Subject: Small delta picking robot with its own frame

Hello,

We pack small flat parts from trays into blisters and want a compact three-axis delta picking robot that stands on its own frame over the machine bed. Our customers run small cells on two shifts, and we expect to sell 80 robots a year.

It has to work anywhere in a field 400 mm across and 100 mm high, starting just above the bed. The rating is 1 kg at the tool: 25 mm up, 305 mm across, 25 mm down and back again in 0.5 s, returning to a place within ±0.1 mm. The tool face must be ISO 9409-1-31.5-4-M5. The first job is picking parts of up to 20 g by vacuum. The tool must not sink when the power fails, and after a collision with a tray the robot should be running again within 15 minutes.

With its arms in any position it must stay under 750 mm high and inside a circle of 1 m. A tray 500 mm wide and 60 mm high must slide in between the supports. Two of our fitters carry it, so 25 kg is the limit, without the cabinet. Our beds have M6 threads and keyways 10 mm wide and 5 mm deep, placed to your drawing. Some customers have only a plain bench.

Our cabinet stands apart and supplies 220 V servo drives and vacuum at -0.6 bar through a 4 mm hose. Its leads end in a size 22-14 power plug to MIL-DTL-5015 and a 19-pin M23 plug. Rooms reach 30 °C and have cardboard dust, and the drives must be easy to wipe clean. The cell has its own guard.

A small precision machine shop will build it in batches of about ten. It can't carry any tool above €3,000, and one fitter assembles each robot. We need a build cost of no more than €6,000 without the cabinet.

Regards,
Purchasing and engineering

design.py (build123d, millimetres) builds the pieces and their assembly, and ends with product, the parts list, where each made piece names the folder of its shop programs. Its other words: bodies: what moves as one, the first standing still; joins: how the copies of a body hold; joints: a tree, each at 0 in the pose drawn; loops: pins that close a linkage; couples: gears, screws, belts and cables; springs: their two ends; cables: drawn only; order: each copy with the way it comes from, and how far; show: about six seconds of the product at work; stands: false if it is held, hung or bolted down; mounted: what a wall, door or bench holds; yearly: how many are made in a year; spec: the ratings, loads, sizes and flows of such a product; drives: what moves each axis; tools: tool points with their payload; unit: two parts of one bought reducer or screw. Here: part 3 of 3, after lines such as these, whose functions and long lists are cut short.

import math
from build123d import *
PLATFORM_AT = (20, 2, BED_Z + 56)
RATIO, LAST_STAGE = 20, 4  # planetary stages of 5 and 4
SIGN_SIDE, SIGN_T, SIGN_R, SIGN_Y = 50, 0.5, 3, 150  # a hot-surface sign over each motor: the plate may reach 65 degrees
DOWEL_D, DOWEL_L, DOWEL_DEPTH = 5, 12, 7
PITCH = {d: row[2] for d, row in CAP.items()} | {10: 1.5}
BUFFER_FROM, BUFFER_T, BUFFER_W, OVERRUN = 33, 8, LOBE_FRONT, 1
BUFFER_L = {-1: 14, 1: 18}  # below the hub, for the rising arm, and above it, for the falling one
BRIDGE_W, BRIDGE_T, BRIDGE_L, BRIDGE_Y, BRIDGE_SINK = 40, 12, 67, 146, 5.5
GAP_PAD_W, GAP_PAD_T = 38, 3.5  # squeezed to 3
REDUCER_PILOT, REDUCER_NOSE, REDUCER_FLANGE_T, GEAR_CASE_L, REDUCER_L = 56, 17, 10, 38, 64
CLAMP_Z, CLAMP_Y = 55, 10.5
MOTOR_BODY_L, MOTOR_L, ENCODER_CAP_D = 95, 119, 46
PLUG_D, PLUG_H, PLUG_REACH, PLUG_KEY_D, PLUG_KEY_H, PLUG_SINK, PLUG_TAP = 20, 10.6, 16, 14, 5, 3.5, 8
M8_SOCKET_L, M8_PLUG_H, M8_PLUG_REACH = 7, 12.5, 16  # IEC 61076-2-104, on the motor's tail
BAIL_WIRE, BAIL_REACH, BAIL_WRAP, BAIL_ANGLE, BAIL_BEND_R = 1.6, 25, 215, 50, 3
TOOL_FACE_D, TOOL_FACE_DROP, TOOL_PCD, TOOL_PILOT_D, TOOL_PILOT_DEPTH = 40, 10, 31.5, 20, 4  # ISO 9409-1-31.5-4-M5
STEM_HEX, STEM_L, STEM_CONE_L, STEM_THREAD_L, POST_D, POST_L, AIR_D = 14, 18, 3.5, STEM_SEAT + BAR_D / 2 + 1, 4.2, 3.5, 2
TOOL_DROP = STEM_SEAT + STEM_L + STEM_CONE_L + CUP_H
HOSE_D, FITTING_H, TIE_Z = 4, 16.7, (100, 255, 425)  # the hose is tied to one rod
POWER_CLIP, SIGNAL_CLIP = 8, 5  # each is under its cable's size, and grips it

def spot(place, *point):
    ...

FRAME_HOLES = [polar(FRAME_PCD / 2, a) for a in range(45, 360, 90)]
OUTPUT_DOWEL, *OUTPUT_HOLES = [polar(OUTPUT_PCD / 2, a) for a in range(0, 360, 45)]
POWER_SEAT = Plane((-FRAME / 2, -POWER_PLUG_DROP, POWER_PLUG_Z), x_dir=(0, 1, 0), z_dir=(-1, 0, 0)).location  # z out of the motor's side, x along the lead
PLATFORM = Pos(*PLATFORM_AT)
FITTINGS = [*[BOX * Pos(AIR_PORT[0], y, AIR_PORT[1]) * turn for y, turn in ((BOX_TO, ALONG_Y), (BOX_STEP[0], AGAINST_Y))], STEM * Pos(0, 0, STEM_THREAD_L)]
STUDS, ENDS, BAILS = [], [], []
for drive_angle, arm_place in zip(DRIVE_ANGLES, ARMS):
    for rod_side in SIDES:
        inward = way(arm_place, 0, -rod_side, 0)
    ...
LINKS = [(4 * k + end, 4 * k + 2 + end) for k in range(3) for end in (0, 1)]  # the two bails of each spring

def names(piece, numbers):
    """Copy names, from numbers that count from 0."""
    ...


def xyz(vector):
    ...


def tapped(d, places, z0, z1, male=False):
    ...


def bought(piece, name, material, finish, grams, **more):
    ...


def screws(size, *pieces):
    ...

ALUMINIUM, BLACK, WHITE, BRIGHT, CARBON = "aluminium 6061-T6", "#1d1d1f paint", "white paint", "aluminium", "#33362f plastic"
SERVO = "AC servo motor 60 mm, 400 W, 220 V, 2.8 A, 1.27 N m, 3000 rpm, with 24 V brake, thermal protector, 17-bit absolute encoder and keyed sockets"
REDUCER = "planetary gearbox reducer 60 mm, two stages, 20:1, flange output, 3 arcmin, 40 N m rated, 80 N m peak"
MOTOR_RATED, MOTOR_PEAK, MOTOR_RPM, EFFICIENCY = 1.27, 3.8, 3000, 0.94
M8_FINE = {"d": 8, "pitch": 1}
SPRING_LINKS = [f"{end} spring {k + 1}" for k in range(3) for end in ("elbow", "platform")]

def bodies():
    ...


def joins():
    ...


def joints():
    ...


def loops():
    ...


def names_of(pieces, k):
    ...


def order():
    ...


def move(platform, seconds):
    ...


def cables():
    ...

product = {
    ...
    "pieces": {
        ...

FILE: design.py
        **bought("Spring", "extension spring 1.6 x 12.5, stainless, 8 coils, 5.5 N/mm, 13 N initial tension, 33 long free, 60 N as fitted", "stainless steel", "stainless steel", 6, flexible=True),
        **bought("Reducer housing", REDUCER, "steel", "blackened steel", 360, threads=tapped(5, FRAME_HOLES, 0, REDUCER_FLANGE_T)),
        **bought("Motor adapter", REDUCER, "aluminium", BRIGHT, 150, threads=tapped(5, FRAME_HOLES, REDUCER_L, REDUCER_L - 12)),
        **bought("Output bearing", REDUCER, "steel", "steel", 33),
        **bought("Output seal", REDUCER, "rubber NBR", "black rubber", 5),
        **bought("Input bearing", REDUCER, "steel", "steel", 42),
        **bought("Reducer output", REDUCER, "steel", "steel", 280, threads=tapped(5, OUTPUT_HOLES, -REDUCER_NOSE, 10 - REDUCER_NOSE)),
        **bought("Reducer carrier", REDUCER, "steel", "steel", 92),
        **bought("Reducer input", REDUCER, "steel", "steel", 112, threads=[{"male": False, "d": 4, "pitch": PITCH[4], "from": [-0.75, CLAMP_Y, CLAMP_Z], "to": [-12, CLAMP_Y, CLAMP_Z]}]),
        **bought("Servo housing", SERVO, "aluminium", "black paint", 400,
                 threads=[{"male": False, "d": 3, "pitch": PITCH[3], "from": xyz(spot(POWER_SEAT, 0, 0, PLUG_KEY_H)), "to": xyz(spot(POWER_SEAT, 0, 0, PLUG_KEY_H - PLUG_TAP))}]),
        **bought("Servo stator", SERVO, "steel", "copper", 560),
        **bought("Servo rotor", SERVO, "steel", "steel", 325),
        **bought("Servo front bearing", SERVO, "steel", "steel", 45),
        **bought("Servo rear bearing", SERVO, "steel", "steel", 32),
        **bought("Servo brake", SERVO, "steel", "zinc steel", 260),
        **bought("Encoder board", SERVO, "FR4", "green plastic", 12),
        **bought("Encoder cap", SERVO, "PA6-GF30", "black plastic", 18, threads=[{**M8_FINE, "male": True, "from": [0, 0, MOTOR_L], "to": [0, 0, MOTOR_L + M8_SOCKET_L]}]),
        **bought("Power plug", "servo power plug, 6 pins, keyed, screened, 250 V 10 A, low angled shell for a centre screw", "PA6-GF30", "orange plastic", 6),
        **bought("Encoder plug", "M8 plug, 6 pins, keyed, screened, angled, 30 V 1.5 A, with screw ring", "PA6-GF30", "green plastic", 4,
                 threads=[{**M8_FINE, "male": False, "from": [0, 0, 1], "to": [0, 0, M8_SOCKET_L]}]),
        **bought("Stop buffer", f"polyurethane sheet {BUFFER_T}, 95 Shore A, cut to {BUFFER_L[1]} x {BUFFER_W}", "rubber", "black rubber", 4.5),
        **bought("Short stop buffer", f"polyurethane sheet {BUFFER_T}, 95 Shore A, cut to {BUFFER_L[-1]} x {BUFFER_W}", "rubber", "black rubber", 3.5),
        **bought("Gap pad", f"thermal gap pad {GAP_PAD_W} x {BRIDGE_L} x {GAP_PAD_T}, mitred, soft filled silicone, 3 W/m K, self-adhesive", "silicone", "grey rubber", 25),
        **bought("Warning sign", f"hot-surface warning sign ISO 7010 W017, {SIGN_SIDE} mm side, printed aluminium {SIGN_T}, self-adhesive", "aluminium", "#f9a800 paint", 1.4),
        **bought("Suction cup", "bellows suction cup 8 mm, 1.5 folds, NBR, for a 4 mm barbed post", "rubber NBR", "black rubber", 0.25),
        **bought("Power socket", "MS3102 22-14P flange socket, 19 pins of size 16, six of them leading earth pins, one strapped to the shell, keyed, 500 V 13 A, with potted EMC back shell", "aluminium", "nickel", 75),
        **bought("Encoder socket", "M23 flange socket, 19 pins, keyed, shielded, 100 V 8 A, with potted back shell", "brass", "nickel", 55),
        **bought("Air fitting", "push-in pneumatic fitting M5, 4 mm tube, straight, 10 bar", "brass", "nickel", 7.7, threads=tapped(5, [(0, 0)], 0, -4, male=True)),
        **bought("Power clip", f"nylon P-clip {POWER_CLIP} mm, 10 wide, M4, black", "PA6", "black plastic", 0.75, flexible=True),
        **bought("Cable clip", f"nylon P-clip {SIGNAL_CLIP} mm, 10 wide, M4, black", "PA6", "black plastic", 0.6, flexible=True),
        **bought("Arm clip", "nylon P-clip 4 mm, 10 wide, M4, black", "PA6", "black plastic", 0.55, flexible=True),
        **bought("Cable tie", "cable tie 2.5 x 100, nylon, 80 N", "PA6", "black plastic", 0.3, flexible=True),
        **bought("Earth lug", "bare ring terminal 1.5 mm2, M4", "copper", "tin", 1.2),
        **bought("Earth lock washer", "toothed lock washer DIN 6798 A 4.3", "stainless steel", "stainless steel", 0.13),
        "Roller washer": {"bought": "ISO7089 M5", "finish": "stainless steel"},
        **{piece: {"bought": "ISO7089 M4", "finish": "stainless steel"} for piece in ("Arm clip washer", "Cable clip washer")},
        "E-clip": {"bought": "DIN6799 4", "finish": "stainless steel"},
        **{piece: {"bought": f"ISO2338 {DOWEL_D}x{DOWEL_L}"} for piece in ("Head dowel", "Bracket dowel", "Hub dowel")},
        **screws("M3x8", "Socket screw", "Plug screw"),
        **screws("M3x16", "Cover screw"),
        **screws("M4x8", "Earth screw"),
        **screws("M4x10", "Arm clip screw", "Cable clip screw"),
        **screws("M4x12", "Clamp screw"),
        **screws("M4x16", "Box screw"),
        **screws("M4x20", "Guide screw"),
        **screws("M5x16", "Reducer screw", "Motor screw", "Bridge screw"),
        **screws("M5x25", "Hub screw"),
        **screws("M6x20", "Head screw", "Bracket screw"),
    },
    "bodies": bodies(),
    # Ball studs, cup stem and the screws of arms, drives and legs are set with medium threadlocker; seats, bores, the tool face and the earth spots are left bare.
    "joins": joins(),
    # The working cylinder needs -43 to 38 degrees and clears the legs by 40. With the platform low and central, the stop holds one runaway shoulder short of a leg. With the platform high,
    # a rod reaches a leg from 32 degrees on, far outside that cylinder; no stop on one shoulder can shut that out, so the controller limits the tool's place, and a new zero is proved at low speed.
    # The elbows swing out between the legs, so the robot works behind a guard.
    "joints": joints(),
    "loops": loops(),
    "springs": [{"copy": f"Spring-{j + 1}", "from": [link, xyz(spot(BAILS[first], BAIL_REACH, 0, 0))], "to": [link, xyz(spot(BAILS[second], BAIL_REACH, 0, 0))]}
                for j, (link, (first, second)) in enumerate(zip(SPRING_LINKS, LINKS))],
    "couples": [couple for k in range(3) for couple in (
        {"follows": f"carrier {k + 1}", "drive": f"shoulder {k + 1}", "ratio": LAST_STAGE, "between": names_of(("Reducer carrier", "Reducer output"), k), "unit": True},
        {"follows": f"rotor {k + 1}", "drive": f"carrier {k + 1}", "ratio": RATIO / LAST_STAGE, "between": names_of(("Reducer input", "Reducer carrier"), k), "unit": True})],
    "drives": [{"joint": f"shoulder {k + 1}", "by": names_of(("Servo stator", "Servo rotor"), k), "rated": round(MOTOR_RATED * RATIO * EFFICIENCY, 1),
                "peak": round(MOTOR_PEAK * RATIO * EFFICIENCY), "speed": MOTOR_RPM * 6 / RATIO, "brake": True} for k in range(3)],
    "tools": [{"on": "Cup stem-1", "at": xyz(spot(PLATFORM, 0, 0, -TOOL_DROP)), "payload_kg": 1}],
    # The cabinet, with a 10 A breaker, three servo drives, 24 V supply, brake relays and safety relay, is left out: its cables plug into the two sockets.
    # Motors: drives 1 to 3, 3 x 220 V, 2.8 A rated and 8.4 A peak each; Power socket pins 1 to 9 (13 A), screened power cables 1 to 3 (4 x 0.75 mm2), Power plugs.
    # Brakes: 24 V, 0.3 A each, from the brake relays; Power socket pins 10 to 12 and their common return on 13, a pair (0.25 mm2) with a screen of its own in each power cable.
    # Encoders: 5 V, 0.1 A each from the drives, 3.6 V backup, RS-485 data with the winding's temperature; Encoder socket, six pins each, screened encoder cables 1 to 3, Encoder plugs.
    # Earth: Power socket pins 14 to 19, which make first and break last, one wire to a pin: the earth core (0.75 mm2) of each power cable, a lead (1.25 mm2) to the plate's Earth lug,
    # another to the Connector box's, each under a screw and toothed washer of its own on bare metal, and the strap to the socket's shell. Both sockets also sit on bare metal.
    # Screens: ended all round in the sockets' back shells and in the plugs.
    # Stop: the buttons on cabinet and pendant open the drives' contactor and the brake relays, in two channels.
    # Vacuum: -0.6 bar from the cabinet's valve; Air fittings 1 and 2, vacuum hose, Air fitting 3, Cup stem, Suction cup.
    "cables": cables(),
    "order": order(),
    "show": [move(*station) for station in (((150, 0, 128), 0.6), ((150, 0, 47), 0.4), ((150, 0, 128), 0.4), ((-150, 0, 128), 0.7), ((-150, 0, 47), 0.4), ((-150, 0, 128), 0.4),
                                            ((0, -150, 128), 0.6), ((0, -150, 47), 0.4), ((0, -150, 128), 0.4), ((0, 150, 128), 0.7), ((0, 150, 47), 0.4), (PLATFORM_AT, 0.6))],
    "stands": False,
    "mounted": names("Foot", 3),  # by their soles, two M6 each; the six M6 x 80 bolts for a plain bench, with washers and nuts, are packed loose and left out here
    "spec": {"grams": 22500,
             "volts": 220, "watts": 1200, "mates": [["Platform-1", f"PCD {TOOL_PCD}"]],
             "flows": [{"of": "air", "bar": -0.6, "in": xyz(start), "out": xyz(spot(end, 0, 0, FITTING_H - 2)), "bore": AIR_D}  # the two passages that the vacuum hose joins
                       for start, end in ((spot(PLATFORM, 0, 0, 2 - TOOL_DROP), FITTINGS[2]), (spot(FITTINGS[1], 0, 0, FITTING_H - 2), FITTINGS[0]))]},
}
